**Hand-over after the visit: vacuum suction cup for oily steel sheet**

The customer makes pneumatic fittings and wants to add a suction cup for robots that load presses. The sheets are covered in drawing oil. The users' present cups hold well in a straight lift but skate when the robot swings.

**What it must do**
- Carry 1.3 kg of level, oily sheet per cup at 0.6 bar of vacuum, with a factor of two on the hanging weight.
- Keep its place while the robot lifts at 5 m/s² and then, separately, travels sideways at 5 m/s².
- On dry sheet at 0.9 bar, the deepest vacuum, hold 41 N in pull and 27 N sideways.
- Survive a 200 N proof pull between the holder connection and the part that touches the sheet.
- Work in press oil at 10 to 50 °C.

**What it must fit**
- The holder has a male G1/8 stud up to 8 mm long, with a sealing washer up to 16 mm across. Vacuum comes through a 4 mm bore hose.
- Beams close off the sides of the holder. Fitters change cups from the sheet side, with ordinary hand tools, and tighten to 5 N m.
- Flat areas on the pressings are as small as 36 mm across.
- Holder seat to sheet: 24 mm at most. Mass: 15 g at most, because a gripper carries dozens.

**Volume and money**
- 10,000 a year in each of three colours (red, blue and orange), so that users can tell their press lines apart. Each cup is sold singly.
- Target making cost: €2.00 a cup.
- There is money for one set of tooling, not one per colour. One operator runs the cell, so nobody can hand-trim sealing edges.

The designer's answer:

## What the lift and the swing ask for

The hanging weight is 1.3 × 9.81 = 12.8 N, so a factor of two asks for 25.5 N at 0.6 bar. That needs 25.5 / 0.06 = 425 mm², a sealed circle of 23.3 mm. The dry pull asks for more: 41 / 0.09 = 456 mm², or 24.1 mm.

Lifting at 5 m/s² loads the cup with 1.3 × 14.81 = 19.3 N. Travelling sideways adds 1.3 × 5 = 6.5 N along an oily surface. This last load is small, but it is the one that makes cups skate, so it shapes the underside.

## Two jobs under the cup: sealing and gripping

| Layout | For | Against |
|---|---|---|
| Plain flat cup | Simple | Oil stays trapped under a smooth face, which then slides |
| Bellows cup | Long stroke | Its folds give way sideways, and they use up the 24 mm of height |
| Thin conical lip round a field of cleats | The lip seals, the cleats grip | The lip must be soft enough to let the cleats carry load |

I take the third. The lip is 30 mm across when free. As it flattens, the seal moves inward to a circle that I estimate at 26.5 mm at 0.6 bar and 25.9 mm at 0.9 bar. That gives 552 mm² × 0.06 = 33 N and 527 mm² × 0.09 = 47 N. A 25 mm lip that lost the same 4.1 mm would give only 31 N at 0.9 bar, short of 41 N.

Even laid out flat, the lip reaches 2 × (11.49 floor edge + 3.88 cone + 0.5 bead) = 31.7 mm, which fits a 36 mm land.

## A lip that gives way, cleats that do not

The skirt's underside is a smooth cone at 47° to the sheet. Its wall is 1.0 mm at the root, 0.9 mm near the rim and 0.7 mm at the small step above the bead. Bending stiffness grows with the cube of thickness, so a 1.5 mm wall would resist about four times as hard and take load off the cleats. At 0.6 bar I estimate 9 N on the lip and 24 N on the cleats, falling to 11 N on the cleats with the sheet hanging.

The rim ends in a 1 mm round bead. Outside, the skirt carries two raised pads of 65° each. They thicken the wall there to about 1.4 mm and so stiffen it locally, about threefold by the same cube. That can shift load from the cleats to the lip, so the 9 N and 24 N must be worked out again with the pads included before release, and the pads thinned if they cost too much grip.

The cleats stand 0.8 mm high on a floor 3.0 mm above the free lip plane, so they land after a stroke of 2.2 mm. There are two rings of eight. Eight radial channels, 0.9 mm wide at the floor and 1.2 mm at the crowns, let oil out and air through. With the sheet on the cleats they leave 8 × 1.04 × 0.8 = 6.7 mm² open.

## Metal almost down to the sheet

The holder's thread needs metal. A soft body pushed over a separate nipple would let the lip be replaced alone, but it can be pulled off, and it can leak where it is only pushed on. Moulding the body round a metal insert locks the two together and lets a bond seal the joint, though each insert must be loaded into the mould.

The insert runs deep into the neck. When the cup grips, 1.5 mm of floor and 0.8 mm of cleat lie between metal and sheet at the inner ring. At the outer ring, under the lowest rib, the floor is 2.6 mm thick. So the side load has little rubber to bend.

Three ring ribs, 18 mm across on a 15 mm stem, hold the body. At the 200 N proof load their flanks carry 200 / (3 × 77.8 mm²) = 0.86 MPa. A primer on the buried faces bonds the body against turning and closes the leak path along the metal.

## Tightening from the sheet side

Spanner flats on the collar would be useless behind the beams. I put a hexagon socket for a 6 mm key in the insert's lower end, reached through an 8 mm hole in the floor. It is also the air passage. The tightening torque goes from key to metal and never twists the soft body.

The height follows from this stack:
- 8.5 mm of full thread, so that an 8 mm stud seats before it binds
- 2.3 mm for the tap's lead and 1.4 mm for chips
- the drill point and the socket, which is 3.9 mm long at its corners

This makes the insert 16.5 mm long. With 1.5 mm of floor and 3.0 mm down to the lip plane, the cup is 21 mm high.

At 5 N m, with half of each flat bearing, the mean pressure is 5000 / (3 × 3.6 × 1.76²) = about 150 MPa; the drill point and the countersink leave the bearing flats 3.6 mm long on average. The yield strength of 6061-T6 is about 240 MPa.

## Materials and processes at 30,000 cups a year

| Piece | Material | Process | What it asks of the shape |
|---|---|---|---|
| Insert, one per cup | Aluminium 6061-T6 | Turned from 20 mm bar in two chuckings, socket broached, buried faces primed | Round features; seat and thread cut in one chucking, so that they are square |
| Body, in red, blue or orange | TPU, polyester type, 60 Shore A | Injection moulded round the warm insert, gate cut out | Draft, and no undercut on the skirt |

The insert's volume is 2.7 cm³. That is 7.3 g in aluminium and about 23 g in brass, which alone would break the 15 g limit.

For the body, nitrile rubber also stands oil, but it must cure in the mould. Silicone swells in many oils. TPU only has to cool, and it changes colour with the pellets. The €2.00 aim and the single tooling budget settle it: one mould and one insert serve all three colours.

The mould parts at the rim's widest line, clear of the sealing cone. The neck has 1° of draft and the cleats 10°. A joint in the mould near the shoulder lets air out and leaves a 0.1 mm step round the neck.

The melt enters through a disc gate in the floor's hole, so no weld line crosses the seal. One stroke of an 8 mm hollow cutter removes the gate, well away from the lip.

## From bar to gripper

1. Turn the seat, collar, ribs and port, then part off.
2. Face the nose, drill and countersink the bore and broach the socket.
3. Blast and prime the buried faces, with collar, port and socket masked. Warm the insert.
4. Set it in the mould, inject, cool and push the cup out by its metal.
5. Cut out the gate and test for leaks on a glass plate.

The user screws the cup on with a hexagon key. A worn cup is replaced whole. Nothing is bought but bar, pellets and primer. The washer, hose and valves belong to the gripper.

## Check against the brief

| Target | Verdict |
|---|---|
| 36 mm flat area | Met: 31.7 mm with the lip flat |
| 24 mm seat to sheet | Met: 21 mm free, 18.8 mm gripping, which leaves 3 mm for the washer |
| 15 g | Met: about 12 g from the volumes; I allow 13 g |
| G1/8, 8 mm stud, 16 mm washer | Met: 8.5 mm of thread; flat seat from 10 to 18.2 mm |
| 5 N m from the sheet side | Mean pressure is below yield; denting at the corners to be tested |
| 1.3 kg, factor of two | To be tested: pull-off estimated at 28 N, less than the 33 N of suction at full stroke, against 25.5 N |
| 41 N dry pull at 0.9 bar | To be tested: pull-off estimated at 42 N, less than the 47 N of suction at full stroke; almost no margin, so a shortfall means a wider lip |
| 27 N dry side load at 0.9 bar | To be tested: needs mean friction of 27 / 47 = 0.57 |
| Lift at 5 m/s² | To be tested: the cleats should stay down to about 8.7 m/s² |
| Sideways at 5 m/s², oily | To be tested: with 0.1 on the lip, the cleats need friction of about 0.5 |
| 200 N proof pull | To be tested: 0.86 MPa on the ribs |
| Press oil, 10 to 50 °C | To be tested |
| Three colours, one set of tooling | Met: one mould and one insert |
| No hand-trimming of sealing edges | To be tested: gate and parting line are clear of the sealing cone, but the rim must come out free of flash |
| €2.00 a cup | Not costed; served by the shared mould and insert, the plain turned ribs and the single gate cut. Turning, broaching, priming and moulding must be priced before the mould is ordered |

The weakest point is oily side grip under full load. If the cleats don't reach friction of 0.5 on the users' oil, their pattern must change or the skirt must be made softer. The hanging sheet takes more than half the load off the cleats, so a fast lift and a fast swing must not coincide. The channels' 6.7 mm² is also about half the area of the 4 mm hose. This matters little once the cup has sealed, but it may slow the release pulse.

design.py (build123d, millimetres) builds the pieces and their assembly, and ends with product, the parts list, where each made piece names the folder of its shop programs. Its other words: bodies: what moves as one, the first standing still; joins: how the copies of a body hold; joints: a tree, each at 0 in the pose drawn; order: each copy with the way it comes from, and how far; show: about six seconds of the product at work; flexes: a piece that bends as the hinge; part_of: the larger machine; in_place: wound, tied or threaded where it sits; yearly: how many are made in a year; spec: the ratings, loads, sizes and flows of such a product; tools: tool points with their payload.

FILE: design.py
"""A cup is a turned aluminium insert with a polyurethane body moulded round it. Both pieces
share one origin: on the centre line, in the plane of the free lip."""

import math

from build123d import *


# The cup
HEIGHT = 21
CUP_SPACING = 37.5
CUP_X = {"Red": 0, "Blue": -CUP_SPACING, "Orange": CUP_SPACING}

# Insert: collar and anchor ribs
COLLAR_D = 19
COLLAR_H = 4
COLLAR_CHAMFER = 0.4
RIB_COUNT = 3
RIB_PITCH = 3.8
RIB_W = 1.6
RIB_D = 18
ROOT_D = 15  # grooves and nose
RIB_EDGE_R = 0.3  # keeps the elastomer from tearing
ROOT_R = 0.6
INSERT_L = 16.5

# Insert: port G1/8 to ISO 228-1
PORT_D = 9.728
PORT_PITCH = 0.907
PORT_DRILL_D = 8.8
PORT_MOUTH_D = 10
THREAD_DEPTH = 8.5  # full thread: a stud of 8 to ISO 1179 seats on the collar before it binds
THREAD_RUNOUT = 2.3  # part-cut turns under it: the tap's lead of 2.5 pitches
CHIP_ROOM = 1.4  # 1.5 pitches under the tap's tip
DRILL_POINT = 140

# Insert: air passage, which is also the socket for a 6 mm hexagon key to ISO 2936, put in through the lip
SOCKET_AF = 6.1
SOCKET_PILOT_D = 6.15
SOCKET_MOUTH_D = 7.2

# Body: neck and skirt
NECK_D = 23  # at the shoulder
NECK_DRAFT = 1
SHOULDER_R = 0.9
SEAM_DROP = 1.3  # a fine seam runs round the neck, this far under the shoulder
SEAM_STEP = 0.1
SKIRT_H = 4.2
SKIRT_BLEND_R = 0.8
STEP_D = 28.4
STEP_H = 1.4
STEP_ROOT_R = 0.2
LIP_D = 30
BEAD_H = 1

# Body: the two raised pads on the skirt
PAD_COUNT = 2
PAD_ARC = 65
PAD_H = 3.5
PAD_LEDGE_D = 25.8
PAD_D = 28.2
PAD_WALL_H = 2.1
PAD_CROWN_R = 5
PAD_EDGE_R = 0.3
PAD_END_R = 0.2

# Body: underside. The skirt is a cone with a wall of about 1, so that it lies down easily: at 0.6 bar and full
# stroke it bears 9 N of the 33 N of suction, and the cleats 24 N, or 11 N with the rated load hanging on them
HARDNESS = 60  # Shore A
FLOOR_T = 1.5
SEAL_ANGLE = 47  # of the skirt's free underside to the work
FLOOR_BLEND_R = 0.6
FLOOR_HOLE_D = 8
CLEAT_H = 0.8
CLEAT_RINGS = ((9.2, 13.6), (15.4, 19.6))  # inner and outer diameter of each ring
CLEAT_COUNT = 8  # in each ring
CHANNEL_W = 0.9
CLEAT_DRAFT = 10

VACUUM_BAR = 0.9  # the deepest; it works at 0.6 as a rule
PULL_N = 41  # dry sheet, at the deepest vacuum
SHEAR_N = 27
PROOF_N = 200  # the insert must not pull out of the body
PAYLOAD_KG = 1.3  # oily sheet at 0.6 bar, with a safety factor of 2
HOSE_BORE = 4
CUP_GRAMS = 13

SHOULDER_Z = HEIGHT - COLLAR_H
NOSE_Z = HEIGHT - INSERT_L
GROOVE_W = RIB_PITCH - RIB_W
RIB_ZS = [SHOULDER_Z - RIB_PITCH * (k + 1) for k in range(RIB_COUNT)]  # each rib's lower flank
FLOOR_Z = NOSE_Z - FLOOR_T
STROKE = FLOOR_Z - CLEAT_H  # the work lands on the cleats
TAP_DEPTH = THREAD_DEPTH + THREAD_RUNOUT
PORT_DRILL_DEPTH = TAP_DEPTH + CHIP_ROOM
SEAM_Z = SHOULDER_Z - SEAM_DROP
BEAD_R = BEAD_H / 2
SEAL_FOOT_D = LIP_D - BEAD_H * (1 + math.sin(math.radians(SEAL_ANGLE)))  # where the underside leaves the bead
SEAL_FOOT_Z = BEAD_R * (1 - math.cos(math.radians(SEAL_ANGLE)))
FLOOR_D = SEAL_FOOT_D - 2 * (FLOOR_Z - SEAL_FOOT_Z) / math.tan(math.radians(SEAL_ANGLE))


def corners(sketch, *places):
    """The sketch's vertices at these (radius, height) places."""
    return [v for v in sketch.vertices() if any(math.dist((v.X, v.Y), place) < 1e-6 for place in places)]


def neck_r(z):
    """The drafted neck's radius at this height."""
    return NECK_D / 2 + (SHOULDER_Z - z) * math.tan(math.radians(NECK_DRAFT))


def drill_point(d):
    """The length of a drill's point."""
    return d / 2 / math.tan(math.radians(DRILL_POINT / 2))


def anchor_section():
    """Half section of the insert's outside: the collar, and under it a stem with ring ribs."""
    root, rib = ROOT_D / 2, RIB_D / 2
    flanks = [z + w for z in RIB_ZS for w in (0, RIB_W)]
    with BuildSketch() as section:
        with Locations((0, NOSE_Z)):
            Rectangle(root, INSERT_L, align=Align.MIN)
        with Locations((0, SHOULDER_Z)):
            Rectangle(COLLAR_D / 2, COLLAR_H, align=Align.MIN)
        with Locations(*[(0, z) for z in RIB_ZS]):
            Rectangle(rib, RIB_W, align=Align.MIN)
        fillet(corners(section, *[(root, z) for z in (*flanks, SHOULDER_Z)]), ROOT_R)
        fillet(corners(section, *[(rib, z) for z in flanks], (root, NOSE_Z)), RIB_EDGE_R)
        chamfer(corners(section, (COLLAR_D / 2, HEIGHT)), COLLAR_CHAMFER)
    return section.sketch


def make_insert():
    with BuildPart() as insert:
        revolve(Plane.XZ * anchor_section(), Axis.Z)

        # Port: tap drill with its point, thread with its run-out, and countersink
        with BuildSketch(Plane.XZ):
            drilled_z = HEIGHT - PORT_DRILL_DEPTH
            Polygon((0, drilled_z - drill_point(PORT_DRILL_D)), (PORT_DRILL_D / 2, drilled_z), (PORT_DRILL_D / 2, HEIGHT), (0, HEIGHT), align=None)
        revolve(axis=Axis.Z, mode=Mode.SUBTRACT)
        with Locations(Plane.XY.offset(HEIGHT)):
            CounterSinkHole(PORT_D / 2, PORT_MOUTH_D / 2, TAP_DEPTH, counter_sink_angle=90)

        # Key socket: countersunk pilot hole and hexagon
        with Locations(Plane((0, 0, NOSE_Z), z_dir=(0, 0, -1))):
            CounterSinkHole(SOCKET_PILOT_D / 2, SOCKET_MOUTH_D / 2, INSERT_L, counter_sink_angle=90)
        with BuildSketch(Plane.XY.offset(NOSE_Z)):
            RegularPolygon(SOCKET_AF / 2, 6, major_radius=False)
        extrude(amount=INSERT_L, mode=Mode.SUBTRACT)
    return insert.part


def skirt_pad():
    """A raised pad on the skirt: a ledge, a crowned face and an upright wall, with rounded ends."""
    ledge, wall = (PAD_LEDGE_D / 2, PAD_H), (PAD_D / 2, PAD_WALL_H)
    with BuildPart() as pad:
        with BuildSketch(Plane.XZ.rotated((0, 0, -PAD_ARC / 2))) as section:
            with BuildLine():
                Polyline(wall, (PAD_D / 2, BEAD_H), (neck_r(SKIRT_H), PAD_H), ledge)
                RadiusArc(ledge, wall, PAD_CROWN_R)
            make_face()
            fillet(corners(section, ledge, wall), PAD_EDGE_R)
        revolve(axis=Axis.Z, revolution_arc=PAD_ARC)
        ends = pad.faces().sort_by(Axis.Y)
        outer = [e for end in (ends[0], ends[-1]) for e in end.edges().sort_by_distance((0, 0, 0))[2:]]
        fillet(outer, PAD_END_R)
    return pad.part


def make_body():
    pad = skirt_pad()
    neck_top, neck_foot = (NECK_D / 2 - SEAM_STEP, SHOULDER_Z), (neck_r(SKIRT_H), SKIRT_H)
    seam = [(neck_r(SEAM_Z) - step, SEAM_Z) for step in (0, SEAM_STEP)]
    step_root, floor_edge = (STEP_D / 2, BEAD_H), (FLOOR_D / 2, FLOOR_Z)
    bead = Vector(LIP_D / 2 - BEAD_R, BEAD_R)
    lean = CLEAT_H * math.tan(math.radians(CLEAT_DRAFT))
    with BuildPart() as body:
        # Friction cleats: two rings, parted by radial channels for air and oil
        with BuildSketch(Plane.XZ):
            for inner, outer in CLEAT_RINGS:
                with Locations(((inner + outer) / 4, FLOOR_Z)):
                    Trapezoid((outer - inner) / 2, CLEAT_H, 90 - CLEAT_DRAFT, rotation=180, align=(Align.CENTER, Align.MIN))
        revolve(axis=Axis.Z)
        for k in range(CLEAT_COUNT):
            with BuildSketch(Plane.YZ.rotated((0, 0, 360 * k / CLEAT_COUNT))):
                with Locations((0, STROKE)):
                    Trapezoid(CHANNEL_W + 2 * lean, CLEAT_H, 90 - CLEAT_DRAFT, align=(Align.CENTER, Align.MIN))
            extrude(amount=FLOOR_D / 2, mode=Mode.SUBTRACT)

        # Neck with its seam, skirt and rim bead; the skirt's smooth, conical underside is the seal
        with BuildSketch(Plane.XZ) as section:
            with BuildLine():
                Polyline((bead.X, BEAD_H), step_root, (STEP_D / 2, STEP_H), neck_foot, *seam, neck_top,
                         (FLOOR_HOLE_D / 2, SHOULDER_Z), (FLOOR_HOLE_D / 2, FLOOR_Z), floor_edge)
                rim = CenterArc(bead, BEAD_R, 90, -180 - SEAL_ANGLE)
                Line(rim @ 1, floor_edge)
            make_face()
            fillet(corners(section, neck_top), SHOULDER_R)
            fillet(corners(section, neck_foot), SKIRT_BLEND_R)
            fillet(corners(section, step_root), STEP_ROOT_R)
            fillet(corners(section, floor_edge), FLOOR_BLEND_R)
        revolve(axis=Axis.Z)

        # Raised pads, left and right
        with PolarLocations(0, PAD_COUNT):
            add(pad)

        # The insert's room
        revolve(Plane.XZ * anchor_section(), Axis.Z, mode=Mode.SUBTRACT)
    return body.part


if __name__ == "__main__":
    insert, body = make_insert(), make_body()
    assembly = Compound(children=[
        Location((CUP_X["Red"], 0, 0)) * body,  # Red body-1
        Location((CUP_X["Blue"], 0, 0)) * body,  # Blue body-1
        Location((CUP_X["Orange"], 0, 0)) * body,  # Orange body-1
        *[Location((x, 0, 0)) * insert for x in CUP_X.values()],  # Insert
    ])

# Each cup: its colour, its place, its body and its insert
CUPS = [(colour.lower(), x, f"{colour} body-1", f"Insert-{k}") for k, (colour, x) in enumerate(CUP_X.items(), 1)]

product = {
    "name": "Vacuum suction cup, G1/8 female, in three colours",
    "yearly": 10000,  # of each colour, an estimate; each cup is complete and is sold by itself
    "part_of": "vacuum gripper of a robot",
    "pieces": {
        "Insert": {"folder": "insert", "material": "aluminium 6061-T6", "finish": "aluminium",  # the collar stays bright as turned
                   "threads": [{"male": False, "d": PORT_D, "pitch": PORT_PITCH, "from": [0, 0, HEIGHT], "to": [0, 0, HEIGHT - THREAD_DEPTH]}]},
        # Soft polyester polyurethane, which bears press oil, at 10 to 50 C
        "Red body": {"folder": "body", "material": "TPU", "finish": "#ee0a1a plastic"},
        "Blue body": {"folder": "body", "material": "TPU", "finish": "#0050c4 plastic"},
        "Orange body": {"folder": "body", "material": "TPU", "finish": "#ff6000 clear plastic"},  # a deep, translucent orange
    },
    # Only the rims stay on the work: each neck is fast to its insert and comes down with it
    "bodies": {"lips": [body for _, _, body, _ in CUPS], **{f"{colour} insert": [insert] for colour, _, _, insert in CUPS}},
    # The ribs lock the body on; the primer on ribs, grooves and nose bonds it against turning and shuts the leak path
    "joins": [[body, insert, "overmould"] for _, _, body, insert in CUPS],
    "joints": [{"name": f"{colour} stroke", "type": "slide", "on": "lips", "moves": f"{colour} insert", "at": [x, 0, STROKE],
                "axis": [0, 0, -1], "range": [0, STROKE], "flexes": body} for colour, x, body, _ in CUPS],
    "tools": [{"on": body, "at": [x, 0, 0], "payload_kg": PAYLOAD_KG} for _, x, body, _ in CUPS],
    "order": [{"put": [insert for _, _, _, insert in CUPS]},
              {"put": [body for _, _, body, _ in CUPS], "in_place": "poured"}],
    "show": [*({"move": {f"{colour} stroke": STROKE}, "seconds": 0.8} for colour in ("blue", "red", "orange")),
             *({"move": {f"{colour} stroke": to for colour, _, _, _ in CUPS}, "seconds": 1.2} for to in (0, STROKE, 0))],
    "spec": {
        "size": [2 * CUP_SPACING + LIP_D, LIP_D, HEIGHT],
        "grams": len(CUPS) * CUP_GRAMS,
        "mates": [[insert, "G1/8"] for _, _, _, insert in CUPS],
        "flows": [{"of": "air", "bar": -VACUUM_BAR, "in": [x, 0, STROKE], "out": [x, 0, HEIGHT - 1], "bore": HOSE_BORE} for _, x, _, _ in CUPS],
        "loads": [{"on": insert, "newtons": newtons, "way": way, "at": [x, 0, HEIGHT]}
                  for _, x, _, insert in CUPS for newtons, way in ((PULL_N, [0, 0, 1]), (SHEAR_N, [1, 0, 0]), (PROOF_N, [0, 0, 1]))],
    },
}
